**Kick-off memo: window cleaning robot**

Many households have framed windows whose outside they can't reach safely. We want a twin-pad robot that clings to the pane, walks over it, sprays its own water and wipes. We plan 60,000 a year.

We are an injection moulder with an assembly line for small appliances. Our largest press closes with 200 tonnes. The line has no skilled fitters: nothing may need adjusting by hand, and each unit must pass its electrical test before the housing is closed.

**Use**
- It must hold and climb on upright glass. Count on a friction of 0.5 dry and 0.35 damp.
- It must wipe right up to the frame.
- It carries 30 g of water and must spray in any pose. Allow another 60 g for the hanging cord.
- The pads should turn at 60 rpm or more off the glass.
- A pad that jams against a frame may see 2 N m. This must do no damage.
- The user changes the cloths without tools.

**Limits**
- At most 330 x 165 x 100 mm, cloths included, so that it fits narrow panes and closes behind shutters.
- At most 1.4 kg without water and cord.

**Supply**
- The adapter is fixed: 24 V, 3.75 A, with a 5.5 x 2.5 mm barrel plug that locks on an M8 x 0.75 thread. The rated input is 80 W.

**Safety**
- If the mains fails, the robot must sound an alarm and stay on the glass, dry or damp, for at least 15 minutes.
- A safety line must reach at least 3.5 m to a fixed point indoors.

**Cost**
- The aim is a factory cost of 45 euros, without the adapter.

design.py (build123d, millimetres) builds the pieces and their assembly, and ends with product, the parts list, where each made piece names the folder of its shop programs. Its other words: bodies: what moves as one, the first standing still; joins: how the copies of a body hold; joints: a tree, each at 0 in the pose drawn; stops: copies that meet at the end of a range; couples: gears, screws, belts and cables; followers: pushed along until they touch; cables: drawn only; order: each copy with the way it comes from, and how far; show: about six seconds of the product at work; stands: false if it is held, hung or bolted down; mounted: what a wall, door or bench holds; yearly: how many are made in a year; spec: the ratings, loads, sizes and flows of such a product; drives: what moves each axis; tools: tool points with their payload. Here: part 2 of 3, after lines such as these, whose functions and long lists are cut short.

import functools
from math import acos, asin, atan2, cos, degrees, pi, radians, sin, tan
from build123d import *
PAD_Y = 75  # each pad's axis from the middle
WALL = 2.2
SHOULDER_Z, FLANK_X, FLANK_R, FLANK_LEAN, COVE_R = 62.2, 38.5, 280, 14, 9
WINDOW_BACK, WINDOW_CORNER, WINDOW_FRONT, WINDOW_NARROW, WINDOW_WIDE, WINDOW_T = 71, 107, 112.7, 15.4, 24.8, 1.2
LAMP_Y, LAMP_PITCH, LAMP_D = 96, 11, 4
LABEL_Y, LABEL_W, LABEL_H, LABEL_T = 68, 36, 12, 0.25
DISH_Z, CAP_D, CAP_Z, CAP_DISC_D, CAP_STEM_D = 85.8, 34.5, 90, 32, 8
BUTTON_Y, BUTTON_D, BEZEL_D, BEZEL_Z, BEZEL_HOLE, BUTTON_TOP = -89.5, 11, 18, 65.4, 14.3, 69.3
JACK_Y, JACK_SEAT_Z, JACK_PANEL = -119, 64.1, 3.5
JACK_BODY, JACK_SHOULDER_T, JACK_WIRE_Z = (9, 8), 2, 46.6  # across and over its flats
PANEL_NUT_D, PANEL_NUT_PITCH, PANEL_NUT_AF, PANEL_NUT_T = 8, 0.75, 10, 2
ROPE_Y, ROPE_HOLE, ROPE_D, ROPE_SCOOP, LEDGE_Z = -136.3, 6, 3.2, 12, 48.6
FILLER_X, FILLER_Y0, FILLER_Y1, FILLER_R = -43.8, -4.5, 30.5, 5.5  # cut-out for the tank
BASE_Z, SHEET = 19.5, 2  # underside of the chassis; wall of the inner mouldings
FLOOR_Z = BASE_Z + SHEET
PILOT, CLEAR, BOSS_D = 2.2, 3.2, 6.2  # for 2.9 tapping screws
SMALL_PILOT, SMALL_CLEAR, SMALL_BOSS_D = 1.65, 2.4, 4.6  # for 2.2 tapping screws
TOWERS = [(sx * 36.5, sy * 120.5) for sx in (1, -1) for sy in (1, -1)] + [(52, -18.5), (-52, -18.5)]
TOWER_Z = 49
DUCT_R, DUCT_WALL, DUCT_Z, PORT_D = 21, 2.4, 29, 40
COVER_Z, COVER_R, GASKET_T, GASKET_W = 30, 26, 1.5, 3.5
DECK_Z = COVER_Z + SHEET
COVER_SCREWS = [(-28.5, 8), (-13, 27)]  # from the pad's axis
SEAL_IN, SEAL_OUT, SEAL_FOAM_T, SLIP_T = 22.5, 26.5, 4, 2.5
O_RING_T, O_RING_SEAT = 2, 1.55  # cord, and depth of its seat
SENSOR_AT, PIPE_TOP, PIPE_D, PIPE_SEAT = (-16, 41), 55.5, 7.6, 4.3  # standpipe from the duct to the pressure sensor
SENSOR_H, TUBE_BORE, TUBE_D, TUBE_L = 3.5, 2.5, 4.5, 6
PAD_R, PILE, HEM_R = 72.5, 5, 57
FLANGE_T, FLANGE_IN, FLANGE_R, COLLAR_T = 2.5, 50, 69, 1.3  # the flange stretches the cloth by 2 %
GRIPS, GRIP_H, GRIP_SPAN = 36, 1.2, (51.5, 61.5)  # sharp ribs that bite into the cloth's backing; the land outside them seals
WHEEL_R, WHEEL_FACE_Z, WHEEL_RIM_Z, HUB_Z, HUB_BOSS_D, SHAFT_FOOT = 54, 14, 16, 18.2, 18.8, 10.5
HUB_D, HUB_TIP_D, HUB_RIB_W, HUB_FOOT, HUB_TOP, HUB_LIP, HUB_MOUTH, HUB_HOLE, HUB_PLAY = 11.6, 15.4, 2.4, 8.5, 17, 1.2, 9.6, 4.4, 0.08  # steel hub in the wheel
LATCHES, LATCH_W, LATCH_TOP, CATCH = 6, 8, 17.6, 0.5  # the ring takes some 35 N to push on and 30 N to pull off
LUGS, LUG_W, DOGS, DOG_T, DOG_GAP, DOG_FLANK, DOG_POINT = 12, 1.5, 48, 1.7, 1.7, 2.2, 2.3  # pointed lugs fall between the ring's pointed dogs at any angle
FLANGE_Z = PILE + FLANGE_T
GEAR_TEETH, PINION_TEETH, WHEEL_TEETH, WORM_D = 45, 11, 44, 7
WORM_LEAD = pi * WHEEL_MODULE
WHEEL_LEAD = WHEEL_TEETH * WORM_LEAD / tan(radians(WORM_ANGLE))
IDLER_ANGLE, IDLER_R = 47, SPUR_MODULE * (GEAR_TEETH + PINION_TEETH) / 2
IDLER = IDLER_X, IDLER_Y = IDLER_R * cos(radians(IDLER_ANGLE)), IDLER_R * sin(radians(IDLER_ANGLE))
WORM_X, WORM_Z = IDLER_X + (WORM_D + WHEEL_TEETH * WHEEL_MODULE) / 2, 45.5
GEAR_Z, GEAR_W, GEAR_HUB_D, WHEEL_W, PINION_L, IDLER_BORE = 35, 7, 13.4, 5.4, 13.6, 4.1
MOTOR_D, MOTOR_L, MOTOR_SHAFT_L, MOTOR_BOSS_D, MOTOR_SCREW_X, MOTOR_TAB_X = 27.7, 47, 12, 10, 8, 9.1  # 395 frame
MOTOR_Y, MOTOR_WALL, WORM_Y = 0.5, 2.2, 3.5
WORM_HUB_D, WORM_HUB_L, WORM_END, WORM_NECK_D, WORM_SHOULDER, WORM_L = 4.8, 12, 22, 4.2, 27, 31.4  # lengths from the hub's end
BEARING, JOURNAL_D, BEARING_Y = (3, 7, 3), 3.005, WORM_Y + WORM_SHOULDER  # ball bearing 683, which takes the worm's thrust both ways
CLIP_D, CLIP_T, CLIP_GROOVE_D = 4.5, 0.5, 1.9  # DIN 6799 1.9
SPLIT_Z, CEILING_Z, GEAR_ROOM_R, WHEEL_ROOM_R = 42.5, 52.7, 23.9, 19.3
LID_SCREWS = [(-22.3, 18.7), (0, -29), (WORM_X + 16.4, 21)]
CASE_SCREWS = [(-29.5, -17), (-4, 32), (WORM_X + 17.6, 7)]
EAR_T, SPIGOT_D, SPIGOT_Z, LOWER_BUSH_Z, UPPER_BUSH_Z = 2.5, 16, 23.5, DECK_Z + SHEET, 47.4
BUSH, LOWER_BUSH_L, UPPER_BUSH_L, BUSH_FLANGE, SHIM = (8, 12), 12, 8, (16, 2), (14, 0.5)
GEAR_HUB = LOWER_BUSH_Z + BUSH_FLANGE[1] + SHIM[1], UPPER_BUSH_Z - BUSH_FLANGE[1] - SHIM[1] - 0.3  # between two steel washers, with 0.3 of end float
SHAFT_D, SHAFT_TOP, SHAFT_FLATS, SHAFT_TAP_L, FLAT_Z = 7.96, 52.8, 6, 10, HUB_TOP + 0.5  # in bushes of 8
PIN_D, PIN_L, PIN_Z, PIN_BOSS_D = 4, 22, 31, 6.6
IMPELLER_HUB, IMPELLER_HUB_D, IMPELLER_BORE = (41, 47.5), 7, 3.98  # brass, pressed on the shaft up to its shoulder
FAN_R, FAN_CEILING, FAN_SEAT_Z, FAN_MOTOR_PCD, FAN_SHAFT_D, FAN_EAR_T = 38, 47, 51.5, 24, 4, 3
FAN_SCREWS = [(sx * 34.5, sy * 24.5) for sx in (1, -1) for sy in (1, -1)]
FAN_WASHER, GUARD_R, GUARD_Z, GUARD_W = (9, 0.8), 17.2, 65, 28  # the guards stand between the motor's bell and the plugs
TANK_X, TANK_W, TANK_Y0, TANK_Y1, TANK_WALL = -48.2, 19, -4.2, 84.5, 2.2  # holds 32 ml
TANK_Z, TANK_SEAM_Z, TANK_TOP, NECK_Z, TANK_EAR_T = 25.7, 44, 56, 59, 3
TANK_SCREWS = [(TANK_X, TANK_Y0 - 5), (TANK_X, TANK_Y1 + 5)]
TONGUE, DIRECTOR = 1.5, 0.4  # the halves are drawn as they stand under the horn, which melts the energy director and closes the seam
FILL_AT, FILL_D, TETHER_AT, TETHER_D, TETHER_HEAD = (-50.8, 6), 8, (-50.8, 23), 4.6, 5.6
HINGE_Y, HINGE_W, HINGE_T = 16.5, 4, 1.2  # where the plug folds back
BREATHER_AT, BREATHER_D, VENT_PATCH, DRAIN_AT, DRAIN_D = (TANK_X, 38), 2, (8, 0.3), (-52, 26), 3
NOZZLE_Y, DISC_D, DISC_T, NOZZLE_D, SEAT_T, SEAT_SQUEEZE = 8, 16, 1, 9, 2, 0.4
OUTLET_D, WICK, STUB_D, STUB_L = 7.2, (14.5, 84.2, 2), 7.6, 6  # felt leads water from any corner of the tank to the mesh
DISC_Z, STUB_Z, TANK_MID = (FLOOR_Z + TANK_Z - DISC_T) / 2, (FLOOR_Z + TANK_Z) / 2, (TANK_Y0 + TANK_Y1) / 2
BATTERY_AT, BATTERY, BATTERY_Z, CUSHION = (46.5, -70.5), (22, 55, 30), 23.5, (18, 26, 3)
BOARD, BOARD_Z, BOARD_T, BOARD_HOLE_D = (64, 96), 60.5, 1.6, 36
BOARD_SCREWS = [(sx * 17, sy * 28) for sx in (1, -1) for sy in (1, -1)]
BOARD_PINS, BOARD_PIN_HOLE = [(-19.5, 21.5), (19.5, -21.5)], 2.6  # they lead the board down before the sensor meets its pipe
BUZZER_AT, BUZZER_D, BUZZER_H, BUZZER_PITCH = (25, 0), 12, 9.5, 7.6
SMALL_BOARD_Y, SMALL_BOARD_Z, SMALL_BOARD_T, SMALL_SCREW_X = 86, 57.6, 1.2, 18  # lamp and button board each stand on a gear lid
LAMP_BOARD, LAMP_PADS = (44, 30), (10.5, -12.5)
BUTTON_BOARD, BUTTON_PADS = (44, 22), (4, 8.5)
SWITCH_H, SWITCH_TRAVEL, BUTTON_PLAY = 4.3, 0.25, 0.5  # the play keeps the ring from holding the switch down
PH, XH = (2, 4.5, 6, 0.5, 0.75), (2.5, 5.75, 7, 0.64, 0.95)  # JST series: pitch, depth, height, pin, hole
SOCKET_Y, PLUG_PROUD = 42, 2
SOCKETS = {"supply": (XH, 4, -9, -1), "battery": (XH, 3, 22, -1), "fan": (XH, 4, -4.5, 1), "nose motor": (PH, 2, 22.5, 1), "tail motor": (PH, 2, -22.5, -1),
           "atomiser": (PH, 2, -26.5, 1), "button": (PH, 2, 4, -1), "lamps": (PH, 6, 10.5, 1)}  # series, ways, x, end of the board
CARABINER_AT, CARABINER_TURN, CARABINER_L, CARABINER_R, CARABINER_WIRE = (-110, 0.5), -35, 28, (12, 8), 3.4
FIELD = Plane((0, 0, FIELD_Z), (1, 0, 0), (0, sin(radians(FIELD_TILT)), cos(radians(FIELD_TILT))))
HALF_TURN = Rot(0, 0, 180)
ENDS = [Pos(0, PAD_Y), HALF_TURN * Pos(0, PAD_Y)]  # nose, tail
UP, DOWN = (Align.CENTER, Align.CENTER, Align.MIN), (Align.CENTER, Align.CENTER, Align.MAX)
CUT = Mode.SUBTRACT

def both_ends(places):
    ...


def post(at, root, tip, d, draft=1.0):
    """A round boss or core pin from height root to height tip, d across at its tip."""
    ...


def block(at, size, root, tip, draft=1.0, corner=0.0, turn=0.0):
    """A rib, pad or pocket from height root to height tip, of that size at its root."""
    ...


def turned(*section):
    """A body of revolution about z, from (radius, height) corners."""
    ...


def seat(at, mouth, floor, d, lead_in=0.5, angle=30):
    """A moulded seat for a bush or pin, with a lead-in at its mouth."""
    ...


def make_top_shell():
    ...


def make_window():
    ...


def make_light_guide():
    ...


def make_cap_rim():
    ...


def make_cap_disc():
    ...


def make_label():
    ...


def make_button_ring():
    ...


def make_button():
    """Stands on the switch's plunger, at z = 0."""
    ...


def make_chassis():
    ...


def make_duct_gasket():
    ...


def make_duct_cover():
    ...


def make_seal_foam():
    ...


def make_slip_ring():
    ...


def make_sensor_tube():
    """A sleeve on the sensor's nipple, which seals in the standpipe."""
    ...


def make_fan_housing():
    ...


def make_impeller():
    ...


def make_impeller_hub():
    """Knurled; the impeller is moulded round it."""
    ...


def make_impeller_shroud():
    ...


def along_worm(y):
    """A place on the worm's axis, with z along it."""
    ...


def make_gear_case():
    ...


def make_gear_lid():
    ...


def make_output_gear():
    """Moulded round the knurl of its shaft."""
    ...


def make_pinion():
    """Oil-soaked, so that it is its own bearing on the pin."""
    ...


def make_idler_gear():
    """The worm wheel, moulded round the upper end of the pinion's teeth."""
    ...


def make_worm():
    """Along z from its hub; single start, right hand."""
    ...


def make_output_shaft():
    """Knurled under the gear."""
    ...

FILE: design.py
# ================================================================ Pads
def hub_outline():
    with BuildSketch() as plan:
        Circle(HUB_D / 2)
        with PolarLocations(0, 3, angular_range=180):
            RectangleRounded(HUB_TIP_D, HUB_RIB_W, 0.6)
    return plan.sketch.face()


def hub_socket(root, tip, grow=0.0, draft=0.0):
    """The room for the shaft's two flats."""
    return post((0, 0), root, tip, SHAFT_D + HUB_PLAY, draft) & block((0, 0), (SHAFT_FLATS + HUB_PLAY + grow, 20), root, tip, draft)


def make_wheel_hub():
    """Takes the shaft's flats and the screw's clamp, steel on steel; the wheel is moulded round its ribs."""
    with BuildPart() as hub:
        extrude(Pos(0, 0, HUB_FOOT) * hub_outline(), HUB_TOP - HUB_FOOT, dir=(0, 0, 1))
        add([hub_socket(HUB_TOP, SHAFT_FOOT), hub_socket(HUB_TOP, HUB_TOP - 0.4, 0.8, 45), post((0, 0), HUB_FOOT, SHAFT_FOOT, HUB_HOLE, 0)], mode=CUT)
    return hub.part


def across(r0, r1, *half):
    """A prism from radius r0 to r1 along x, whose section is symmetric: (half width, height) corners."""
    return Solid.extrude(Face(Wire.make_polygon([(r0, w, z) for w, z in half] + [(r0, -w, z) for w, z in half[::-1] if w])), (r1 - r0, 0, 0))


def make_pad_wheel():
    under, r, boss, foot = WHEEL_FACE_Z - SHEET, WHEEL_R, HUB_BOSS_D / 2, HUB_FOOT - HUB_LIP
    with BuildPart() as wheel:
        add(turned((0, foot), (boss, foot), (boss + 0.1, under), (r - 2, under), (r - 1.9, FLANGE_Z), (r - 0.5, FLANGE_Z), (r - 0.05, FLANGE_Z + 0.8), (r + 0.05, WHEEL_RIM_Z),
                   (r - 1.8, WHEEL_RIM_Z), (r - 1.9, WHEEL_FACE_Z), (boss + 0.1, WHEEL_FACE_Z), (boss, HUB_Z), (0, HUB_Z)))
        with BuildSketch(Plane.XY.offset(under)) as ports:
            Circle(PORT_D / 2 - 0.5)
            Circle(boss + 1.5, mode=CUT)
            with PolarLocations(14, LATCHES):
                Rectangle(20, 4.6, mode=CUT)
            fillet(ports.vertices(), 1)
        extrude(amount=SHEET, mode=CUT)
        for start, turn in ((boss - 0.6, 0), (SEAL_IN, 360 / LUGS)):  # ribs that back the cloth
            with PolarLocations(0, LUGS // 2, turn):
                add(block(((start + FLANGE_IN - 1) / 2, 0), (FLANGE_IN - 1 - start, LUG_W + 0.1), under, PILE + 0.3, 1))
        with PolarLocations(0, LUGS):  # each runs on as a pointed lug that drives the ring
            add(across(FLANGE_IN - 1.5, r - 1.5, (LUG_W / 2, under), (LUG_W / 2 - 0.06, FLANGE_Z + 0.9), (0, FLANGE_Z + 0.2)))
        extrude(Pos(0, 0, HUB_FOOT) * hub_outline(), HUB_TOP - HUB_FOOT, dir=(0, 0, 1), mode=CUT)
        add([post((0, 0), foot, HUB_FOOT, 9, 3), post((0, 0), HUB_Z, HUB_TOP, HUB_MOUTH, 20)], mode=CUT)
    return wheel.part


def make_cloth_ring():
    bore, barb, rim = WHEEL_R + 0.15, WHEEL_R + 0.05 - CATCH, WHEEL_RIM_Z
    flank, ridge = FLANGE_Z + DOG_FLANK, FLANGE_Z + DOG_FLANK + DOG_POINT
    lead_in = (LATCH_TOP - rim - 0.8) * tan(radians(30))
    with BuildPart() as dogs:
        add(turned((FLANGE_IN, FLANGE_Z), (FLANGE_IN + DOG_T, FLANGE_Z), (FLANGE_IN + DOG_T - 0.1, ridge), (FLANGE_IN + 0.1, ridge)))
        with PolarLocations(0, DOGS):
            add(across(FLANGE_IN - 1, FLANGE_IN + DOG_T + 1, (DOG_GAP / 2, FLANGE_Z), (DOG_GAP / 2 + 0.05, flank), (pi * (FLANGE_IN + DOG_T) / DOGS + 0.1, ridge)), mode=CUT)
    with BuildPart() as ring:
        add(turned((FLANGE_IN, PILE), (FLANGE_R, PILE), (FLANGE_R, FLANGE_Z), (bore + COLLAR_T + 0.1, FLANGE_Z), (bore + COLLAR_T, rim), (bore + 0.1, rim), (bore, FLANGE_Z), (FLANGE_IN, FLANGE_Z)))
        fillet(ring.edges().filter_by(GeomType.CIRCLE).group_by(Edge.length)[-1].sort_by(Axis.Z)[0], 1.5)
        # A barb has a ramp of 30 degrees to lead it on, and one of 40 that draws the ring up to the wheel and lets it go again
        latch = turned((bore + 0.2, rim - 0.35), (bore + COLLAR_T - 0.05, rim - 0.35), (bore + COLLAR_T - 0.1, LATCH_TOP), (barb + lead_in, LATCH_TOP), (barb, rim + 0.8), (barb, rim + 0.6))
        with PolarLocations(0, LATCHES, 180 / LATCHES):
            add(latch & block((bore, 0), (8, LATCH_W - 0.6), rim - 1, LATCH_TOP + 1, 0.6))
            add([block((bore + 1, s * (LATCH_W / 2 + 0.8)), (4, 1.6), rim + 1, FLANGE_Z, 1) for s in (1, -1)], mode=CUT)
        add(dogs.part)
        with PolarLocations(0, GRIPS):
            add(across(*GRIP_SPAN, (0.7, PILE), (0.25, PILE - GRIP_H)))
    return ring.part


def make_cloth():
    """A bonnet of microfibre pile, whose elastic hem closes behind the ring."""
    high, edge, middle = 2 * PILE + FLANGE_T, PAD_R - PILE - FLANGE_T / 2, PILE + FLANGE_T / 2
    with BuildPart() as cloth:
        with BuildSketch(Plane.XZ):
            with BuildLine():
                Polyline((edge, PILE), (0, PILE), (0, 0), (PAD_R - 1, 0), (PAD_R, 1), (PAD_R, middle))  # the pile is longer under the edge, and cut level
                ThreePointArc((PAD_R, middle), (edge + (PAD_R - edge) * cos(radians(45)), middle + (high - middle) * sin(radians(45))), (edge, high))
                Polyline((edge, high), (HEM_R, high), (HEM_R, high - 0.5))
                RadiusArc((HEM_R, high - 0.5), (HEM_R + PILE, FLANGE_Z), -PILE)
                Line((HEM_R + PILE, FLANGE_Z), (edge, FLANGE_Z))
                ThreePointArc((edge, FLANGE_Z), (PAD_R - PILE, middle), (edge, PILE))
            make_face()
        revolve(axis=Axis.Z)
    return cloth.part


# ================================================================ Sprayer
def tank_body(root, tip, inset, draft=0.7):
    return block((TANK_X, TANK_MID), (TANK_W - 2 * inset, TANK_Y1 - TANK_Y0 - 2 * inset), root, tip, draft, 3 - inset)


def make_tank():
    with BuildPart() as tank:
        add(tank_body(TANK_SEAM_Z, TANK_Z, 0))
        add([block((x, y + (2 if y < 0 else -2)), (7.4, 11.4), TANK_SEAM_Z, TANK_SEAM_Z - TANK_EAR_T, 1, 3.6) for x, y in TANK_SCREWS])
        add([tank_body(TANK_SEAM_Z, TANK_Z + TANK_WALL, TANK_WALL), tank_body(TANK_SEAM_Z, TANK_SEAM_Z - TONGUE - 0.2, TANK_WALL / 2, 0)], mode=CUT)
        add([post(at, TANK_SEAM_Z + 1, TANK_SEAM_Z - TANK_EAR_T, CLEAR, 0) for at in TANK_SCREWS], mode=CUT)
        add(post((TANK_X, NOZZLE_Y), TANK_Z + 3, TANK_Z - 1, OUTLET_D, 0), mode=CUT)
    return tank.part


def tank_neck(root, tip, inset):
    outer, inner = TANK_X - TANK_W / 2 + 0.25 + inset, FILLER_X - 0.3 - inset
    with BuildPart() as neck:
        with BuildSketch(Plane.XY.offset(root)) as plan:
            with Locations(((outer + inner) / 2, (FILLER_Y0 + FILLER_Y1) / 2 + 0.1)):
                Rectangle(inner - outer, FILLER_Y1 - FILLER_Y0 - 1 - 2 * inset)
            fillet(plan.vertices().group_by(Axis.X)[-1], FILLER_R - inset)
            fillet(plan.vertices().group_by(Axis.X)[0], 3 - inset)
        extrude(amount=tip - root, taper=1)
    return neck.part


def make_tank_top():
    rim = TANK_SEAM_Z + DIRECTOR
    with BuildPart() as top:
        add(tank_body(rim, TANK_TOP, 0))
        chamfer(top.faces().sort_by(Axis.Z)[-1].edges(), 1.3)
        add(tank_neck(TANK_TOP - 3, NECK_Z, 0))
        fillet(top.faces().sort_by(Axis.Z)[-1].edges(), 1)
        add(tank_body(rim, TANK_SEAM_Z, 0.25, 30) - tank_body(TANK_SEAM_Z, rim, 0.65, 30))  # energy director
        add(tank_body(rim, rim - TONGUE, TANK_WALL / 2 + 0.05, 2))  # tongue that locates the halves
        add([tank_body(TANK_SEAM_Z - 2, TANK_TOP - TANK_WALL, TANK_WALL), tank_neck(TANK_TOP - 3, NECK_Z - TANK_WALL, TANK_WALL)], mode=CUT)
        add([post(FILL_AT, NECK_Z + 1, NECK_Z - 3, FILL_D, 0), *seat(TETHER_AT, NECK_Z, NECK_Z - 3, TETHER_D, 0.8), post(BREATHER_AT, TANK_TOP + 1, TANK_TOP - 3, BREATHER_D, 0)], mode=CUT)
    return top.part


def make_wick():
    """Lies on the tank's floor, wedged between its walls; z = 0 is its underside."""
    with BuildPart() as wick:
        with BuildSketch():
            RectangleRounded(*WICK[:2], 0.8)
            with Locations((0, NOZZLE_Y - TANK_MID)):
                Circle(OUTLET_D / 2, mode=CUT)
        extrude(amount=WICK[2])
    return wick.part


def make_wick_stub():
    """Sticks in the wick and the outlet, and rests on the atomiser's mesh."""
    with BuildPart() as stub:
        Cylinder(STUB_D / 2, STUB_L, align=UP)
    return stub.part


def make_filler_plug():
    inner, outer, tab = FILLER_X - 0.1, -56.8, (-53.8, 4.7)
    face = Plane((inner, 0, SHOULDER_Z + 1), z_dir=(-sin(radians(8)), 0, cos(radians(8))))
    catch, stopper, stem = NECK_Z - TANK_WALL - 0.1, FILL_D / 2 + 0.2, TETHER_D / 2 + 0.15
    with BuildPart() as plug:
        with BuildSketch(Plane.XY.offset(NECK_Z)) as plan:
            with Locations(((inner + outer) / 2, (FILLER_Y0 + FILLER_Y1) / 2)):
                Rectangle(inner - outer, FILLER_Y1 - FILLER_Y0 - 0.2)
            fillet(plan.vertices().group_by(Axis.X)[-1], FILLER_R)
            with Locations(tab):
                Circle(7)
        extrude(amount=5)
        split(bisect_by=face, keep=Keep.BOTTOM)
        fillet(plug.faces().sort_by(Axis.Z)[-1].edges(), 0.5)
        add(Pos(*FILL_AT) * turned((0, NECK_Z), (stopper, NECK_Z), (stopper, catch), (stopper + 0.2, catch - 0.3), (stopper - 0.6, catch - 2), (0, catch - 2)))
        add(post(FILL_AT, catch - 2, NECK_Z, FILL_D - 3.6, 2), mode=CUT)
        # The tether's square-shouldered head is wetted and pushed in from outside, and stays in the tank when the stopper is pulled
        add(Pos(*TETHER_AT) * turned((0, NECK_Z), (stem, NECK_Z), (stem, catch), (TETHER_HEAD / 2, catch), (TETHER_HEAD / 2, catch - 1), (1, catch - 4), (0, catch - 4)))
        add(block((FILL_AT[0], HINGE_Y), (20, HINGE_W), NECK_Z, NECK_Z + 5, 10).split(face.offset(-HINGE_T), Keep.BOTTOM), mode=CUT)
    return plug.part


def make_atomiser_seal():
    with BuildPart() as seal:
        Cylinder(DISC_D / 2, SEAT_T, align=UP)
        Cylinder(NOZZLE_D / 2, SEAT_T, align=UP, mode=CUT)
    return seal.part


def make_battery_cushion():
    with BuildPart() as cushion:
        with BuildSketch():
            RectangleRounded(*CUSHION[:2], 2)
        extrude(amount=CUSHION[2])
    return cushion.part


# ================================================================ Boards
def ways(series, count, x=0.0):
    return [x + (k - (count - 1) / 2) * series[0] for k in range(count)]


def make_main_board():
    with BuildPart() as board:
        with BuildSketch():
            RectangleRounded(*BOARD, 3)
            Circle(BOARD_HOLE_D / 2, mode=CUT)
            with Locations(BOARD_SCREWS):
                Circle(CLEAR / 2, mode=CUT)
            with Locations(BOARD_PINS):
                Circle(BOARD_PIN_HOLE / 2, mode=CUT)
            with Locations(BUZZER_AT), GridLocations(1, BUZZER_PITCH, 1, 2):
                Circle(0.45, mode=CUT)
            for series, count, x, end in SOCKETS.values():
                with Locations([(at, end * SOCKET_Y) for at in ways(series, count, x)]):
                    Circle(series[4] / 2, mode=CUT)
        extrude(amount=BOARD_T)
    return board.part


def small_board(size, pads, count):
    with BuildPart() as board:
        with BuildSketch():
            RectangleRounded(*size, 2)
            with GridLocations(2 * SMALL_SCREW_X, 1, 2, 1):
                Circle(SMALL_CLEAR / 2, mode=CUT)
            with Locations([(x, pads[1]) for x in ways(PH, count, pads[0])]):
                Circle(0.4, mode=CUT)
        extrude(amount=SMALL_BOARD_T)
    return board.part


def make_lamp_board():
    return small_board(LAMP_BOARD, LAMP_PADS, 6)


def make_button_board():
    return small_board(BUTTON_BOARD, BUTTON_PADS, 2)


# ================================================================ Bought parts
def make_drive_motor():
    with BuildPart() as motor:
        Cylinder(MOTOR_D / 2, MOTOR_L - 5.5, align=DOWN)
        fillet(motor.faces().sort_by(Axis.Z)[-1].edges(), 0.9)
        add([post((0, 0), -10, -MOTOR_L, MOTOR_D - 1, 0), post((0, 0), 0, 2, MOTOR_BOSS_D, 0), post((0, 0), -MOTOR_L, -MOTOR_L - 2.5, MOTOR_BOSS_D, 0)])
        Cylinder(1.17, 6, mode=CUT)
        with Locations((0, 0, -MOTOR_L)), GridLocations(2 * MOTOR_TAB_X, 1, 2, 1):
            Box(0.4, 2.8, 5, align=DOWN)
        with GridLocations(2 * MOTOR_SCREW_X, 1, 2, 1):
            Cylinder(1.25, 7, mode=CUT)
    return motor.part


def make_drive_motor_shaft():
    with BuildPart() as shaft:
        add(turned((0, -2.9), (1.15, -2.9), (1.15, MOTOR_SHAFT_L - 0.7), (0.85, MOTOR_SHAFT_L), (0, MOTOR_SHAFT_L)))
    return shaft.part


def make_fan_motor():
    """Flange with two ball bearings, driver board and wound stator; it seats on z = 0."""
    with BuildPart() as motor:
        add(turned((2.55, -2), (6, -2), (6, 0), (15.5, 0), (15.5, 4.5), (17, 4.5), (17, 5.7), (5, 5.7), (5, 9), (12.5, 9), (12.5, 20), (5, 20), (5, 22), (2.55, 22)))
        with PolarLocations(FAN_MOTOR_PCD / 2, 3):
            Cylinder(1.5, 4.5, align=UP, mode=CUT)
        with Locations((0, 16, 5.1)):
            Box(10, 6, 1.2)
    return motor.part


def make_fan_rotor():
    """Bell and shaft; the shaft ends in a shoulder and a ground seat."""
    low, high = (z - FAN_SEAT_Z for z in IMPELLER_HUB)
    with BuildPart() as rotor:
        add(turned((0, high), (2.5, high), (2.5, 22.3), (12.9, 22.3), (12.9, 7.5), (15.5, 7.5), (15.5, 22.5), (14, 24), (4, 24), (4, 25.5), (0, 25.5)))
        add(turned((0, high), (FAN_SHAFT_D / 2, high), (FAN_SHAFT_D / 2, low), (FAN_SHAFT_D / 2 - 0.3, low - 0.6), (0, low - 0.6)))
        with Locations((0, 0, 23)), PolarLocations(9, 6):
            Cylinder(2.2, 4, mode=CUT)
    return rotor.part


def make_ring(bore, outside, width):
    with BuildPart() as ring:
        Cylinder(outside / 2, width, align=UP)
        Cylinder(bore / 2, width, align=UP, mode=CUT)
    return ring.part


def make_outer_ring():
    bore, outside, width = BEARING
    with BuildPart() as ring:
        add(make_ring(4.4, outside, width))
        add([post((0, 0), 0, 0.3, 5.7, 0), post((0, 0), width, width - 0.3, 5.7, 0)], mode=CUT)
    return ring.part


def make_bush(bore, outside, length, flange, thick):
    with BuildPart() as bush:
        add(turned((bore / 2, thick), (flange / 2, thick), (flange / 2, 0), (outside / 2, 0), (outside / 2, thick - length), (bore / 2, thick - length)))
        rims = bush.edges().filter_by(GeomType.CIRCLE).group_by(Axis.Z)
        chamfer(rims[0] + rims[-1], 0.3)
    return bush.part


def make_screw(d, length, head, high, point):
    """A pan-head screw with a cross recess."""
    with BuildPart() as screw:
        add(turned((0, -length), (d * (0.1 if point > d / 2 else 0.38), -length), (d / 2, point - length), (d / 2, 0), (head / 2, 0), (head / 2, high * 0.5), (head * 0.32, high), (0, high)))
        with Locations((0, 0, high)), PolarLocations(0, 2, angular_range=180):
            Box(head * 0.5, d * 0.22, high * 0.6, align=DOWN, mode=CUT)
    return screw.part


def make_washer_screw():
    """M3 x 6 with a captive washer, whose face is z = 0."""
    with BuildPart() as screw:
        add(post((0, 0), 0, FAN_WASHER[1], FAN_WASHER[0], 0))
        add(Pos(0, 0, FAN_WASHER[1]) * make_screw(3, 6, 5.6, 2.4, 0.36))
    return screw.part


def make_clip():
    with BuildPart() as clip:
        with BuildSketch():
            Circle(CLIP_D / 2)
            Circle(CLIP_GROOVE_D / 2, mode=CUT)
            Polygon((-0.8, 0), (0.8, 0), (0.8, 0.8), (1.2, 2.5), (-1.2, 2.5), (-0.8, 0.8), align=None, mode=CUT)
        extrude(amount=CLIP_T)
    return clip.part


def make_idler_pin():
    with BuildPart() as pin:
        Cylinder(PIN_D / 2, PIN_L, align=UP)
        chamfer(pin.edges().filter_by(GeomType.CIRCLE), 0.4)
    return pin.part


def make_o_ring():
    with BuildPart() as ring:
        Torus((SPIGOT_D + O_RING_T) / 2, O_RING_T / 2)
    return ring.part


def make_jack():
    """Panel socket for a 5.5 x 2.5 screw-lock plug; its shoulder bears at z = 0."""
    with BuildPart() as jack:
        add(post((0, 0), -10, -JACK_SHOULDER_T, JACK_BODY[0], 0) & block((0, 0), JACK_BODY, -10, -JACK_SHOULDER_T, 0))
        add(turned((0, -JACK_SHOULDER_T), (5.5, -JACK_SHOULDER_T), (5.5, 0), (4, 0), (4, 7.6), (3.6, 8), (2.85, 8), (2.85, -1.8), (1.25, -1.8), (1.25, 6), (0.7, 6.6), (0, 6.6)))
        with Locations((0, 0, -10)), GridLocations(1, 5.5, 1, 2):
            Box(2.5, 0.5, 5, align=DOWN)
    return jack.part


def make_jack_nut():
    r, c = PANEL_NUT_D / 2, 0.2 * PANEL_NUT_PITCH  # thread drawn at its major diameter, with a small lead-in
    rise = 0.052 * PANEL_NUT_AF  # the corners are turned off at 30 degrees on the outer face
    with BuildPart() as nut:
        with BuildSketch(Plane.XZ):
            with BuildLine():
                Polyline((r + c, 0), (0.58 * PANEL_NUT_AF, 0), (0.58 * PANEL_NUT_AF, PANEL_NUT_T - rise), (0.49 * PANEL_NUT_AF, PANEL_NUT_T), (r + c, PANEL_NUT_T), (r, PANEL_NUT_T - c), (r, c), close=True)
            make_face()
        revolve(axis=Axis.Z)
        with BuildSketch():
            RegularPolygon(PANEL_NUT_AF / 2, 6, major_radius=False)
        extrude(amount=PANEL_NUT_T, mode=Mode.INTERSECT)
    return nut.part


def make_switch():
    with BuildPart() as body:
        Box(6, 6, 3.5, align=UP)
        with GridLocations(7, 4.5, 2, 2):
            Box(2, 0.7, 0.3, align=UP)
        add(post((0, 0), 4, 2.4, 3.7, 0), mode=CUT)
    return body.part


def make_switch_plunger():
    with BuildPart() as plunger:
        add(post((0, 0), 2.4 + SWITCH_TRAVEL, SWITCH_H, 3.5, 0))
    return plunger.part


def make_socket(series, count):
    pitch, deep, high, pin, _ = series
    with BuildPart() as socket:
        Box((count + 1) * pitch - 0.1, deep, high, align=UP)
        add(plug_body(series, count), mode=CUT)
        with GridLocations(pitch, 1, count, 1):
            Box(pin, pin, 3.2, align=DOWN)
    return socket.part


def plug_body(series, count):
    pitch, deep, high, _, _ = series
    with BuildPart() as plug:
        with Locations((0, 0, 1.5)):
            Box((count + 1) * pitch - 1.5, deep - 1.4, high + PLUG_PROUD - 1.5, align=UP)
            with Locations((0, deep / 2 - 0.5, 1)):
                Box(1.5, 1, high + PLUG_PROUD - 2.5, align=UP)  # key
    return plug.part


def make_pressure_sensor():
    with BuildPart() as sensor:
        Box(7, 7, SENSOR_H, align=UP)
        add(turned((0, SENSOR_H), (1.5, SENSOR_H), (1.5, 9.2), (1.1, 10), (0, 10)))
        add(post((0, 0), 10, 2, 1.2, 0), mode=CUT)
    return sensor.part


def make_buzzer():
    with BuildPart() as buzzer:
        Cylinder(BUZZER_D / 2, BUZZER_H, align=UP)
        add(post((0, 0), BUZZER_H + 1, BUZZER_H - 2, 2, 0), mode=CUT)
        with GridLocations(1, BUZZER_PITCH, 1, 2):
            Cylinder(0.3, 3, align=DOWN)
    return buzzer.part


def make_atomiser():
    with BuildPart() as disc:
        add(turned((0, 0.45), (4, 0.45), (4, 0), (DISC_D / 2, 0), (DISC_D / 2, DISC_T), (4, DISC_T), (4, 0.6), (0, 0.6)))
        with Locations((DISC_D / 2 + 0.5, 0, DISC_T / 2)):
            Box(3, 4, 0.6)  # solder tab
    return disc.part


def make_breather_patch():
    with BuildPart() as patch:
        Cylinder(VENT_PATCH[0] / 2, VENT_PATCH[1], align=UP)
    return patch.part


def make_battery():
    with BuildPart() as pack:
        Box(*BATTERY, align=UP)
        fillet(pack.edges(), 2)
    return pack.part


def make_carabiner():
    (big, small), wire = CARABINER_R, CARABINER_WIRE / 2
    lean = asin((big - small) / CARABINER_L)
    low, high = Vector(big * cos(lean), big * sin(lean)), Vector(small * cos(lean), CARABINER_L + small * sin(lean))
    with BuildPart() as hook:
        with BuildLine() as bow:
            ThreePointArc(low, (0, -big), (-low.X, low.Y))
            Line((-low.X, low.Y), (-high.X, high.Y))
            ThreePointArc((-high.X, high.Y), (0, CARABINER_L + small), high)
        with BuildSketch(Plane(low, z_dir=high - low)):
            Circle(wire)
        sweep()
        with BuildSketch(Plane(low, z_dir=high - low).offset(-1)):  # the sprung gate
            Circle(wire + 0.4)
        extrude(amount=(high - low).length + 2)
    return hook.part


# ================================================================ Assembly
if __name__ == "__main__":
    screw, small_screw = make_screw(2.9, 9.5, 5.5, 2.4, 2.3), make_screw(2.2, 6.5, 4.2, 1.8, 1.8)
    flip, turn = Rot(180, 0, 0), Rot(0, 0, IDLER_ANGLE)
    worm_turn = Rot(0, 0, 180 - 360 * (IDLER_Y - WORM_Y - WORM_HUB_L) / WORM_LEAD)
    on_board = lambda name: Pos(SOCKETS[name][2], SOCKETS[name][3] * SOCKET_Y, BOARD_Z + BOARD_T)
    of_size = lambda series, count: [on_board(name) for name, row in SOCKETS.items() if row[:2] == (series, count)]
    copies = lambda piece, places: [place * piece for place in places]
    at_ends = lambda piece, *places: copies(piece, [end * place for end in ENDS for place in places])
    raised = lambda places, z, way=Location(): [Pos(*at, z) * way for at in places]
    beside_battery = [Pos(*BATTERY_AT) * Pos(s * BATTERY[0] / 2, 0, BATTERY_Z + CUSHION[0] / 2 + 2) * Rot(0, s * 90, 0) for s in (1, -1)]
    beside_battery += [Pos(*BATTERY_AT) * Pos(0, s * BATTERY[1] / 2, BATTERY_Z + BATTERY[2] / 2) * Rot(-s * 90, 0, 0) for s in (1, -1)]
    switch_at = Pos(0, BUTTON_Y, SMALL_BOARD_Z + SMALL_BOARD_T)
    assembly = Compound(children=[
        Location() * make_chassis(),  # Chassis-1
        Location() * make_top_shell(),  # Top shell-1
        FIELD.location * Pos(0, 0, -WINDOW_T) * make_window(),  # Window-1
        FIELD.location * Pos(0, LAMP_Y, -WINDOW_T) * make_light_guide(),  # Light guide-1
        Pos(0, 0, DISH_Z) * make_cap_rim(),  # Cap rim-1

        Pos(0, 0, CAP_Z - 1) * make_cap_disc(),  # Cap disc-1
        HALF_TURN * FIELD.location * Pos(0, LABEL_Y) * make_label(),  # Label-1
        Pos(0, BUTTON_Y, BEZEL_Z) * make_button_ring(),  # Button ring-1
        switch_at * Pos(0, 0, SWITCH_H) * make_button(),  # Button-1
        switch_at * make_switch(),  # Switch-1
        switch_at * make_switch_plunger(),  # Switch plunger-1
        Pos(0, -SMALL_BOARD_Y, SMALL_BOARD_Z) * make_button_board(),  # Button board-1
        Pos(0, SMALL_BOARD_Y, SMALL_BOARD_Z) * make_lamp_board(),  # Lamp board-1
        *copies(small_screw, raised([(sx * SMALL_SCREW_X, sy * SMALL_BOARD_Y) for sy in (1, -1) for sx in (1, -1)], SMALL_BOARD_Z + SMALL_BOARD_T)),  # Small screw
        Pos(0, JACK_Y, JACK_SEAT_Z - JACK_PANEL) * make_jack(),  # Jack-1
        Pos(0, JACK_Y, JACK_SEAT_Z) * Rot(0, 0, 30) * make_jack_nut(),  # Jack nut-1
        Pos(0, 0, (DUCT_Z + COVER_Z - GASKET_T) / 2) * make_duct_gasket(),  # Duct gasket-1
        Location() * make_duct_cover(),  # Duct cover-1
        Location() * make_fan_housing(),  # Fan housing-1
        Pos(0, 0, FAN_SEAT_Z) * make_fan_motor(),  # Fan motor-1
        Pos(0, 0, FAN_SEAT_Z) * make_fan_rotor(),  # Fan rotor-1
        *copies(make_washer_screw(), [Rot(0, 0, a) * Pos(FAN_MOTOR_PCD / 2, 0, FAN_SEAT_Z - SHEET) * flip for a in (0, 120, 240)]),  # Fan motor screw
        Location() * make_impeller(),  # Impeller-1
        Location() * make_impeller_shroud(),  # Impeller shroud-1
        Location() * make_impeller_hub(),  # Impeller hub-1
        *at_ends(make_gear_case(), Location()),  # Gear case
        *at_ends(make_gear_lid(), Location()),  # Gear lid
        *at_ends(make_drive_motor(), along_worm(MOTOR_Y)),  # Drive motor
        *at_ends(make_drive_motor_shaft(), along_worm(MOTOR_Y)),  # Drive motor shaft
        *at_ends(make_screw(2.5, 5, 5, 2.1, 0.3), *[along_worm(MOTOR_Y + MOTOR_WALL) * Pos(s * MOTOR_SCREW_X, 0) for s in (1, -1)]),  # Drive motor screw
        *at_ends(make_worm(), along_worm(WORM_Y) * worm_turn),  # Worm
        *at_ends(make_ring(BEARING[0], 4.3, BEARING[2]), along_worm(BEARING_Y)),  # Bearing inner ring
        *at_ends(make_outer_ring(), along_worm(BEARING_Y)),  # Bearing outer ring
        *at_ends(make_clip(), along_worm(BEARING_Y + BEARING[2])),  # Worm clip
        *at_ends(make_idler_pin(), Pos(*IDLER, PIN_Z)),  # Idler pin
        *at_ends(make_pinion(), Pos(*IDLER, GEAR_Z) * turn),  # Pinion
        *at_ends(make_idler_gear(), Pos(*IDLER, GEAR_Z) * turn),  # Idler gear
        *at_ends(make_output_gear(), Pos(0, 0, GEAR_Z) * turn),  # Output gear
        *at_ends(make_output_shaft(), turn),  # Output shaft
        *at_ends(make_bush(*BUSH, LOWER_BUSH_L, *BUSH_FLANGE), Pos(0, 0, LOWER_BUSH_Z)),  # Lower bush
        *at_ends(make_bush(*BUSH, UPPER_BUSH_L, *BUSH_FLANGE), Pos(0, 0, UPPER_BUSH_Z) * flip),  # Upper bush
        *at_ends(make_ring(BUSH[0], *SHIM), Pos(0, 0, GEAR_HUB[0] - SHIM[1]), Pos(0, 0, GEAR_HUB[1])),  # Thrust washer
        *at_ends(make_o_ring(), Pos(0, 0, DECK_Z - O_RING_SEAT / 2)),  # O-ring
        *at_ends(make_seal_foam(), Pos(0, 0, BASE_Z - SEAL_FOAM_T)),  # Seal foam
        *at_ends(make_slip_ring(), Pos(0, 0, WHEEL_FACE_Z)),  # Slip ring
        *at_ends(make_pad_wheel(), turn),  # Pad wheel
        *at_ends(make_wheel_hub(), turn),  # Wheel hub
        *at_ends(make_screw(4, 10, 8, 3.1, 0.48), Pos(0, 0, HUB_FOOT) * flip),  # Wheel screw
        *at_ends(make_cloth_ring(), turn),  # Cloth ring
        *at_ends(make_cloth(), Location()),  # Cloth
        Location() * make_tank(),  # Tank-1
        Location() * make_tank_top(),  # Tank top-1
        Location() * make_filler_plug(),  # Filler plug-1
        Pos(*BREATHER_AT, TANK_TOP) * make_breather_patch(),  # Breather patch-1
        Pos(TANK_X, TANK_MID, TANK_Z + TANK_WALL) * make_wick(),  # Wick-1
        Pos(TANK_X, NOZZLE_Y, STUB_Z) * make_wick_stub(),  # Wick stub-1
        Pos(TANK_X, NOZZLE_Y, DISC_Z) * make_atomiser(),  # Atomiser-1
        *copies(make_atomiser_seal(), [Pos(TANK_X, NOZZLE_Y, z) for z in (FLOOR_Z - SEAT_SQUEEZE / 2, TANK_Z - SEAT_T + SEAT_SQUEEZE / 2)]),  # Atomiser seal
        Pos(*BATTERY_AT, BATTERY_Z) * make_battery(),  # Battery-1
        *copies(make_battery_cushion(), [Pos(*BATTERY_AT, z) for z in (FLOOR_Z - 0.5, BATTERY_Z + BATTERY[2])] + beside_battery),  # Battery cushion
        Pos(0, 0, BOARD_Z) * make_main_board(),  # Main board-1
        Pos(*SENSOR_AT, BOARD_Z) * flip * make_pressure_sensor(),  # Pressure sensor-1
        Pos(*SENSOR_AT, BOARD_Z - SENSOR_H - TUBE_L) * make_sensor_tube(),  # Sensor tube-1
        Pos(*BUZZER_AT, BOARD_Z + BOARD_T) * make_buzzer(),  # Buzzer-1
        *copies(make_socket(XH, 4), of_size(XH, 4)),  # Socket XH4
        *copies(make_socket(XH, 3), of_size(XH, 3)),  # Socket XH3
        *copies(make_socket(PH, 2), of_size(PH, 2)),  # Socket PH2
        *copies(make_socket(PH, 6), of_size(PH, 6)),  # Socket PH6
        *copies(plug_body(XH, 4), of_size(XH, 4)),  # Plug XH4
        *copies(plug_body(XH, 3), of_size(XH, 3)),  # Plug XH3
        *copies(plug_body(PH, 2), of_size(PH, 2)),  # Plug PH2
        *copies(plug_body(PH, 6), of_size(PH, 6)),  # Plug PH6
        *at_ends(screw, *raised(LID_SCREWS, SPLIT_Z + 2.8)),  # Lid screw
        *at_ends(screw, *raised(CASE_SCREWS, SPLIT_Z)),  # Case screw
        *copies(screw, raised(both_ends(COVER_SCREWS), DECK_Z)),  # Cover screw
        *copies(make_screw(2.9, 13, 5.5, 2.4, 2.3), raised(FAN_SCREWS, DECK_Z + FAN_EAR_T)),  # Fan screw
        *copies(screw, raised(TANK_SCREWS, TANK_SEAM_Z)),  # Tank screw
        *copies(screw, raised(BOARD_SCREWS, BOARD_Z + BOARD_T)),  # Board screw
        *copies(screw, raised(TOWERS, TOWER_Z - WALL, flip)),  # Shell screw
        Pos(*CARABINER_AT, CARABINER_WIRE / 2 + 0.4) * Rot(0, 0, CARABINER_TURN) * make_carabiner(),  # Carabiner-1
    ])


# ================================================================ The product
def made(name, material, finish, **more):
    return name, {"folder": name.lower().replace(" ", "_"), "material": material, "finish": finish, **more}


def bought(name, sold_as, material=None, finish=None, grams=None, **more):
    return name, {key: value for key, value in {"bought": sold_as, "material": material, "finish": finish, "grams": grams, **more}.items() if value}


def thread(d, pitch, start, end, male=False):
    return {"male": male, "d": d, "pitch": pitch, "from": list(start), "to": list(end)}


WHITE, BLACK, BLUE, BRONZE = "#f2f2f4 plastic", "#161618 plastic", "#3f74b0 plastic", "sintered bronze SINT-A50, oil-soaked"
DRIVE_MOTOR = "small brushed DC motor 395, 27.7 x 47, 24 V, 12000 rpm, 0.013 N m at 0.8 A, end play 0.6"
FAN_MOTOR = "brushless outer-rotor fan motor with speed-regulating driver, 12 to 24 V, 50 W, wound for 25000 rpm at 15 V"
SWITCH = "tactile switch 6 x 6 x 4.3, surface mount, 4 N"
pieces = dict([
    made("Chassis", "ABS", BLACK), made("Top shell", "ABS", WHITE), made("Window", "PC", "#101014 plastic"), made("Light guide", "PC", "#55504e plastic"),
    made("Cap rim", "ABS", "chrome"), made("Cap disc", "PC", "#101014 plastic"), made("Label", "PET", "#353030 plastic"),
    made("Button ring", "ABS", BLACK), made("Button", "ABS", WHITE),
    made("Duct gasket", "foam", "black foam"), made("Duct cover", "ABS", BLACK), made("Fan housing", "ABS", BLACK),
    made("Impeller", "PC-ABS", "grey plastic"), made("Impeller shroud", "PC-ABS", "grey plastic"), made("Impeller hub", "brass C360", "brass"),
    made("Gear case", "PA6-GF30", "dark grey plastic"), made("Gear lid", "PA6-GF30", "dark grey plastic"), made("Worm", "brass C360", "brass"),
    made("Pinion", "sintered steel", "steel"), made("Idler gear", "acetal (POM)", "white plastic"), made("Output gear", "PA6-GF30", "#e6dfc8 plastic"),
    made("Output shaft", "stainless steel 303", "stainless steel", threads=[thread(4, 0.7, (0, 0, SHAFT_FOOT), (0, 0, SHAFT_FOOT + SHAFT_TAP_L))]),
    made("Seal foam", "foam", "black foam"), made("Slip ring", "acetal (POM)", "white plastic"), made("Pad wheel", "ABS", BLACK),
    made("Wheel hub", "sintered stainless steel", "stainless steel"), made("Cloth ring", "acetal (POM)", BLACK),
    made("Cloth", "fabric", "#a39c9a fabric"),  # polyester microfibre that lets air through, with elastic sewn into its hem
    made("Tank", "ABS", BLUE), made("Tank top", "ABS", BLUE), made("Filler plug", "silicone", "#222226 rubber"), made("Atomiser seal", "silicone", "white rubber"),
    made("Wick", "felt", "white felt"), made("Wick stub", "felt", "white felt"),  # polyester, wetting
    made("Battery cushion", "foam", "black foam"), made("Main board", "FR4", "green plastic"), made("Lamp board", "FR4", "green plastic"), made("Button board", "FR4", "green plastic"),
    bought("Drive motor", DRIVE_MOTOR, "steel", "zinc steel", 98, threads=[thread(2.5, 0.45, (x, 0, 0), (x, 0, -3)) for x in (-MOTOR_SCREW_X, MOTOR_SCREW_X)]),
    bought("Drive motor shaft", DRIVE_MOTOR, "steel", "steel", 0.5),
    bought("Fan motor", FAN_MOTOR, "aluminium, copper and silicon steel", "aluminium", 44,
           threads=[thread(3, 0.5, (*at, 0), (*at, 4.5)) for at in [(FAN_MOTOR_PCD / 2 * cos(radians(a)), FAN_MOTOR_PCD / 2 * sin(radians(a))) for a in (0, 120, 240)]]),
    bought("Fan rotor", FAN_MOTOR, "steel", "zinc steel", 30),
    bought("Lower bush", "flanged sintered bush 8 x 12 x 12, flange 16 x 2", BRONZE, "bronze", 6.1),
    bought("Upper bush", "flanged sintered bush 8 x 12 x 8, flange 16 x 2", BRONZE, "bronze", 4.5),
    bought("Thrust washer", "shim ring 8 x 14 x 0.5, steel, DIN 988", "steel strip, cold rolled", "steel", 0.4),
    bought("Bearing inner ring", "BEARING 683"), bought("Bearing outer ring", "BEARING 683"), bought("Worm clip", "DIN6799 1.9"), bought("Idler pin", "ISO2338 4x22"), bought("O-ring", "ORING 16x2"),
    # These three screws come with a nylon locking patch: liquid threadlocker would craze the mouldings
    bought("Wheel screw", "ISO7045 M4x10"), bought("Drive motor screw", "ISO7045 M2.5x5"),
    bought("Fan motor screw", "pan head screw M3 x 6 with captive washer 9 x 0.8, ISO 10644", "steel", "zinc steel", 1, threads=[thread(3, 0.5, (0, 0, 0), (0, 0, FAN_WASHER[1] - 6), True)]),
    *[bought(f"{name} screw", "TAPPING 2.9x9.5") for name in ("Lid", "Case", "Cover", "Tank", "Board", "Shell")], bought("Fan screw", "TAPPING 2.9x13"), bought("Small screw", "TAPPING 2.2x6.5"),
    bought("Jack", "DC barrel socket 5.5 x 2.5, rear mounted, M8 x 0.75 for a screw-lock plug, 24 V 5 A", "brass", "nickel", 5, threads=[thread(8, 0.75, (0, 0, 0), (0, 0, 7.6), True)]),
    bought("Jack nut", "thin panel nut M8x0.75, hexagon 10, 2 thick, brass", "brass", "nickel", 0.6, threads=[thread(8, 0.75, (0, 0, 0), (0, 0, 2))]),
    bought("Switch", SWITCH, "PA6", "black plastic", 0.25), bought("Switch plunger", SWITCH, "acetal (POM)", "grey plastic", 0.03),
    bought("Atomiser", "piezo mesh atomiser disc 16 mm, 113 kHz, 1.5 W", "stainless steel 316", "stainless steel", 0.9),
    bought("Battery", "lithium polymer pack 4S 14.8 V 650 mAh with protection and balancing board and thermistor, 22 x 55 x 30", "lithium polymer cells", "blue plastic", 65),
    bought("Pressure sensor", "gauge pressure sensor XGZP6859D, -10 to 0 kPa, 3.3 V", "PPS", "black plastic", 0.4),
    bought("Buzzer", "magnetic buzzer 12 x 9.5, 3 V, 2.4 kHz, 85 dB at 10 cm", "PPS", "black plastic", 1.6),
    bought("Sensor tube", "silicone tube 2.5 x 4.5, 6 long", "silicone", "white rubber", 0.1, tube=TUBE_D),
    bought("Breather patch", "self-adhesive vent 8 x 0.3, a membrane on polyester fleece that passes air and holds water to 0.5 bar", "PET", "white plastic", 0.02),
    *[bought(f"{kind} {size}", f"JST {size[:2]} {size[2]}-way connector, {what}, {3 if size[0] == 'X' else 2} A a contact", "PA6 with tinned brass contacts", "white plastic", 0.4)
      for kind, what in (("Socket", "shrouded header"), ("Plug", "keyed crimp housing")) for size in ("XH4", "XH3", "PH2", "PH6")],
    bought("Carabiner", "D-shaped carabiner 50 x 27 with sprung gate", "aluminium 7075-T6", "aluminium", 4),
])


def put(*names, way=(0, 0, 1), travel=45, **more):
    return {"put": list(names), "from": list(way), "travel": travel, **more}


def group(name, first, *steps):
    return {"group": name, "steps": [{"put": first}, *steps]}


def each(name, last, first=1):
    return [f"{name}-{k}" for k in range(first, last + 1)]


BELOW = (0, 0, -1)
order, joins, joints, couples, bodies = [], [], [], [], {}
for n, s, end in ((2, -1, "tail"), (1, 1, "nose")):
    order += [
        group(f"{end} motor", [f"Drive motor-{n}", f"Drive motor shaft-{n}"], put(f"Worm-{n}", way=(0, s, 0), travel=12),
              put(f"Bearing inner ring-{n}", f"Bearing outer ring-{n}", way=(0, s, 0), travel=8), put(f"Worm clip-{n}", travel=8)),
        group(f"{end} lid", [f"Gear lid-{n}"], put(f"Upper bush-{n}", way=BELOW, travel=14)),
        group(f"{end} output", [f"Output shaft-{n}"], put(f"Output gear-{n}", travel=20)),
        group(f"{end} idler", [f"Pinion-{n}"], put(f"Idler gear-{n}", travel=10)),
        group(f"{end} wheel", [f"Wheel hub-{n}"], put(f"Pad wheel-{n}", travel=15)),
        group(f"{end} drive", [f"Gear case-{n}"], put(f"Lower bush-{n}", f"Idler pin-{n}", travel=24), put(f"@{end} motor", travel=25),
              put(*each("Drive motor screw", 2 * n, 2 * n - 1), way=(0, s, 0), travel=8), put(f"Thrust washer-{2 * n - 1}", travel=20), put(f"@{end} output"), put(f"Thrust washer-{2 * n}", travel=20),
              {"put": [f"@{end} idler"], "path": [[0, 0, 3.2], [0, 0, 20]], "lead": WHEEL_LEAD, "at": [s * IDLER_X, s * (PAD_Y + IDLER_Y), WORM_Z]},  # it turns by a degree as it passes the worm
              put(f"@{end} lid", travel=14), put(*each("Lid screw", 3 * n, 3 * n - 2), travel=20)),  # the gears are greased before the lid goes on
        group(f"{end} cloth", [f"Cloth ring-{n}"], {"put": [f"Cloth-{n}"], "in_place": "opened"})]  # the elastic hem is stretched over the flange
    joins += [[f"{a}-{n}", f"{b}-{n}", how] for a, b, how in (
        ("Worm", "Drive motor shaft", "press"), ("Bearing inner ring", "Worm", "press"), ("Upper bush", "Gear lid", "press"), ("Lower bush", "Gear case", "press"), ("Idler pin", "Gear case", "press"),
        ("Output gear", "Output shaft", "overmould"), ("Idler gear", "Pinion", "overmould"), ("Pad wheel", "Wheel hub", "overmould"), ("Cloth ring", "Pad wheel", "snap"))] + [[f"Seal foam-{n}", "Chassis-1", "glue"]]
    bodies |= {f"{end} pad": [f"{name}-{n}" for name in ("Cloth", "Cloth ring", "Pad wheel", "Wheel hub", "Wheel screw", "Output shaft", "Output gear")],
               f"{end} idler": [f"Pinion-{n}", f"Idler gear-{n}"], f"{end} worm": [f"{name}-{n}" for name in ("Drive motor shaft", "Worm", "Bearing inner ring", "Worm clip")]}
    joints += [{"name": f"{end} pad", "type": "hinge", **({"on": "body", "moves": "nose pad"} if s > 0 else {"on": "tail pad", "moves": "body"}), "at": [0, s * PAD_Y, HUB_Z], "axis": [0, 0, s]},
               {"name": f"{end} idler", "type": "hinge", "on": "body", "moves": f"{end} idler", "at": [s * IDLER_X, s * (PAD_Y + IDLER_Y), WORM_Z], "axis": [0, 0, 1]},
               {"name": f"{end} worm", "type": "hinge", "on": "body", "moves": f"{end} worm", "at": [s * WORM_X, s * (PAD_Y + MOTOR_Y), WORM_Z], "axis": [0, s, 0]}]
    couples += [{"follows": f"{end} idler", "drive": f"{end} pad", "ratio": -GEAR_TEETH / PINION_TEETH, "between": [f"Pinion-{n}", f"Output gear-{n}"]},
                {"follows": f"{end} worm", "drive": f"{end} idler", "ratio": -WHEEL_TEETH, "between": [f"Worm-{n}", f"Idler gear-{n}"]}]
headers = [(f"Socket {size}-{k}", f"Plug {size}-{k}") for size, count in (("XH4", 2), ("XH3", 1), ("PH2", 4), ("PH6", 1)) for k in range(1, count + 1)]
order += [
    group("impeller", ["Impeller hub-1"], put("Impeller-1", travel=15), put("Impeller shroud-1", way=BELOW, travel=10)),
    # Once the impeller is pressed on, the whole rotor is run in its own bearings and balanced to G6.3 by trimming the impeller's rim and the shroud's edge
    group("fan", ["Fan housing-1"], put("Fan motor-1", "Fan rotor-1", travel=30), put(*each("Fan motor screw", 3), way=BELOW, travel=25), put("@impeller", way=BELOW, travel=20)),
    group("tank", ["Tank-1"], put("Wick-1", travel=20), put("Wick stub-1", travel=25), put("Tank top-1", travel=10), put("Breather patch-1", travel=10)),
    group("battery", ["Battery-1"], put("Battery cushion-1", way=BELOW, travel=10), put("Battery cushion-2", travel=10),
          *[put(f"Battery cushion-{k}", way=way, travel=10) for k, way in enumerate(((1, 0, 0), (-1, 0, 0), (0, 1, 0), (0, -1, 0)), 3)]),
    group("main board", ["Main board-1"], put(*[socket for socket, _ in headers], "Buzzer-1", travel=10), put("Pressure sensor-1", way=BELOW, travel=10), put("Sensor tube-1", way=BELOW, travel=10)),
    group("button board", ["Button board-1"], put("Switch-1", "Switch plunger-1", travel=10)),
    group("window", ["Window-1"], put("Light guide-1", way=-FIELD.z_dir, travel=10)),
    group("shell", ["Top shell-1"], put("@window", "Cap rim-1", "Button ring-1", travel=25), put("Cap disc-1", travel=10), put("Button-1", way=BELOW)),
    {"put": ["Chassis-1"]}, put("Duct gasket-1"), put("Duct cover-1"), put(*each("Cover screw", 4), *each("O-ring", 2)), put("@fan"), put(*each("Fan screw", 4)),
    put("@nose drive", "@tail drive"), put(*each("Case screw", 6)),
    put("Atomiser seal-1"), put("Atomiser-1"), put("Atomiser seal-2"), put("@tank"), put(*each("Tank screw", 2)), put("@battery", "Jack-1"),
    put("@main board", "Lamp board-1", "@button board"), put(*each("Board screw", 4), *each("Small screw", 4)), put(*[plug for _, plug in headers], travel=15),
    # The chassis is now wired and tested, and no lead goes to the shell; a suction gripper holds the shell and its button while they come down
    put("@shell", travel=50), put(*each("Shell screw", 6), way=BELOW, travel=50), put("Jack nut-1", travel=25),
    put(*each("Seal foam", 2), way=BELOW, travel=15), put(*each("Slip ring", 2), way=BELOW, travel=15),
    put("@nose wheel", "@tail wheel", way=BELOW, travel=15), put(*each("Wheel screw", 2), way=BELOW, travel=20), put("@nose cloth", "@tail cloth", way=BELOW, travel=20),
    put("Filler plug-1", "Label-1", travel=35), put("Carabiner-1", way=(-1, 0, 0), travel=10)]
joins += [["Window-1", "Top shell-1", "glue"], ["Light guide-1", "Window-1", "glue"], ["Cap rim-1", "Top shell-1", "glue"], ["Cap disc-1", "Cap rim-1", "glue"],
          ["Label-1", "Top shell-1", "glue"], ["Button ring-1", "Top shell-1", "glue"], ["Switch-1", "Button board-1", "solder"], ["Pressure sensor-1", "Main board-1", "solder"], ["Buzzer-1", "Main board-1", "solder"],
          ["Impeller-1", "Impeller hub-1", "overmould"], ["Impeller hub-1", "Fan rotor-1", "press"],
          ["Impeller shroud-1", "Impeller-1", "weld"], ["Tank top-1", "Tank-1", "weld"],  # by ultrasound
          ["Wick-1", "Tank-1", "press"], ["Wick stub-1", "Tank-1", "press"], ["Breather patch-1", "Tank top-1", "glue"],
          ["Filler plug-1", "Tank top-1", "press"],  # the stopper pulls out to fill the tank, and the tether keeps the plug
          ["Sensor tube-1", "Duct cover-1", "press"], ["Sensor tube-1", "Pressure sensor-1", "press"], *[[cushion, "Battery-1", "glue"] for cushion in each("Battery cushion", 6)],
          *[[socket, "Main board-1", "solder"] for socket, _ in headers], *[[plug, socket, "press"] for socket, plug in headers]]  # a plug clicks into a friction lock
bodies |= {"fan": ["Fan rotor-1", "Impeller-1", "Impeller shroud-1", "Impeller hub-1"], "button": ["Button-1"], "plunger": ["Switch plunger-1"]}
elsewhere = sum(bodies.values(), ["Carabiner-1"])
bodies["body"] = [name for step in order for one in step.get("steps", [step]) for name in one["put"] if name[0] != "@" and name not in elsewhere]
joints += [{"name": "fan", "type": "hinge", "on": "body", "moves": "fan", "at": [0, 0, FAN_SEAT_Z], "axis": [0, 0, 1]},
           {"name": "button", "type": "slide", "on": "body", "moves": "button", "at": [0, BUTTON_Y, BEZEL_Z], "axis": [0, 0, -1], "range": [-BUTTON_PLAY, SWITCH_TRAVEL], "holds_by": "hand"},
           {"name": "plunger", "type": "slide", "on": "body", "moves": "plunger", "at": [0, BUTTON_Y, SMALL_BOARD_Z + SWITCH_H], "axis": [0, 0, -1], "range": [0, SWITCH_TRAVEL]}]


def lead(d, colour, *corners):
    """A wire along straight runs, with bends of more than three diameters."""
    points = [Vector(c) for c in corners]
    runs = [(b - a).normalized() for a, b in zip(points, points[1:])]
    through = [(points[0], runs[0])]
    for corner, before, after in zip(points[1:], runs, runs[1:]):
        back = 3.3 * d * tan(radians(before.get_angle(after)) / 2)
        through += [(corner - before * back, before), (corner + after * back, after)]
    return {"d": d, "finish": f"{colour} plastic", "through": [["body", list(at), list(way)] for at, way in [*through, (points[-1], runs[-1])]]}


def loom(name, d, colours, onward):
    """The wires of one plug: each loops over the end of the main board and then follows onward(k, x, y)."""
    series, count, middle, end = SOCKETS[name]
    z, y = BOARD_Z + BOARD_T + series[2] + PLUG_PROUD, end * (SOCKET_Y + 10)
    return [lead(d, colour, (x, end * SOCKET_Y, z), (x, end * SOCKET_Y, z + 5.5), (x, y, z + 5.5), *onward(k, x, y))
            for k, (x, colour) in enumerate(zip(ways(series, count, middle)[::end], colours))]


def to_motor(k, x, y):
    s, z = y / abs(y), 52 + 3 * k
    tab_x, tab_y = s * (WORM_X + (2 * k - 1) * MOTOR_TAB_X), s * (PAD_Y + MOTOR_Y - MOTOR_L - 3.2)
    return (x, y, z), (x, tab_y, z), (tab_x, tab_y, z), (tab_x, tab_y, WORM_Z + 1.4)


def to_jack(k, x, y):
    """Through the channel between the tail's gear lid and the button board, which keeps the wires down, and through the slot of the jack's cradle."""
    lane, high, low, tag_y = SMALL_SCREW_X - 4.2 - 1.6 * k, (CEILING_Z + SHEET + SMALL_BOARD_Z) / 2, JACK_WIRE_Z + 1.6 * (k % 2), JACK_Y + (-1.8 if k < 2 else 1.8)
    return (x, y, high), (lane, -SMALL_BOARD_Y + 14, high), (lane, -PAD_Y - 25.5, high), (lane + 3, JACK_Y + 9, low), (lane + 3, tag_y, low), (-1.25, tag_y, low)


def to_pads(pad_y):
    """Straight on to a small board, with no wire to spare."""
    top = SMALL_BOARD_Z + SMALL_BOARD_T
    return lambda k, x, y: ((x, y, top + 4.8), (x, pad_y, top + 4.8), (x, pad_y, top))


def to_atomiser(k, x, y):
    lane, z, tab_y = x - 2.8, (FLOOR_Z + TANK_Z) / 2, NOZZLE_Y + 1 - 2 * k
    return (x, y, 60), (lane, y, 45), (lane, y, z), (lane, tab_y, z), (TANK_X + DISC_D / 2 + 2, tab_y, z)


def rope():
    """4 m of safety rope: knotted below and above its hole in the tail, hanked beside the robot and knotted to the carabiner."""
    r, hank = ROPE_D / 2, Plane((-92.5, -79, 15.5), (1, -0.1, 0), (0.1, 1, 0))
    about = lambda frame, radius, turn, along: frame.from_local_coords((radius * cos(radians(turn)), radius * sin(radians(turn)), along))
    knot = lambda frame: [about(frame, ROPE_D, 90 * k, k * ROPE_D / 4) for k in range(12)]
    below, above = Plane((0, ROPE_Y - 0.7, 16.8), (-1, 0, 0), (0, 0, 1)), Plane((0, ROPE_Y - 2.1, LEDGE_Z + 2.9), (-1, 0, 0), (0, 0, 1))
    tied = [*knot(below)[:8], (0, ROPE_Y, 26), (0, ROPE_Y, 38), (0, ROPE_Y, LEDGE_Z - 1), *knot(above)[:10], (-1, -147, 45), (-5, -149, 29), (-12, -149, 17.5), (-22, -149, 11)]
    lying = [(-39, -144, 3), (-64, -136.5, r), (-91, -128.5, r), (-108, -125, r), (-112, -119, 3), (-107, -111, 7)]
    for k in range(14):
        radius, turn = (9.3, 9.3, 5)[k % 3], 137.5 * k + 180
        for side, way in ((turn, 1), (turn + 110, -1)):
            lying += [about(hank, radius * flare, side, way * along) for flare, along in ((1.35, -34), (1, -12), (1, 14), (1.45, 35))] + [about(hank, radius * 0.8, side + 60, way * (43 - k % 3))]
    lying += [about(hank, 12.4, 90 * k, 16 - k * ROPE_D / 4) for k in range(39)]
    lying += [(-113, -87, 3), (-122, -80, r), (-128, -62, r), (-123.5, -40, r), (-117, -26, 4), (-115, -16, 5), (-114, -10, 6), (-113, -6.5, 3.5), (-113.5, -6.5, r), (-116.5, -13.5, r)]
    lying += [*knot(Plane((-115, -16, 5), z_dir=(-0.2, -1, 0))), (-121, -33, r), (-131, -52, r), (-140, -72, r)]
    points = [Vector(p) for p in tied + lying]
    runs = [(b - a).normalized() for a, b in zip(points, points[1:])]
    return {"d": ROPE_D, "finish": "#b4744c fabric",
            "through": [["body" if k < len(tied) else "tail pad", list(p), list((a + b).normalized())] for k, (p, a, b) in enumerate(zip(points, runs[:1] + runs, runs + runs[-1:]))]}
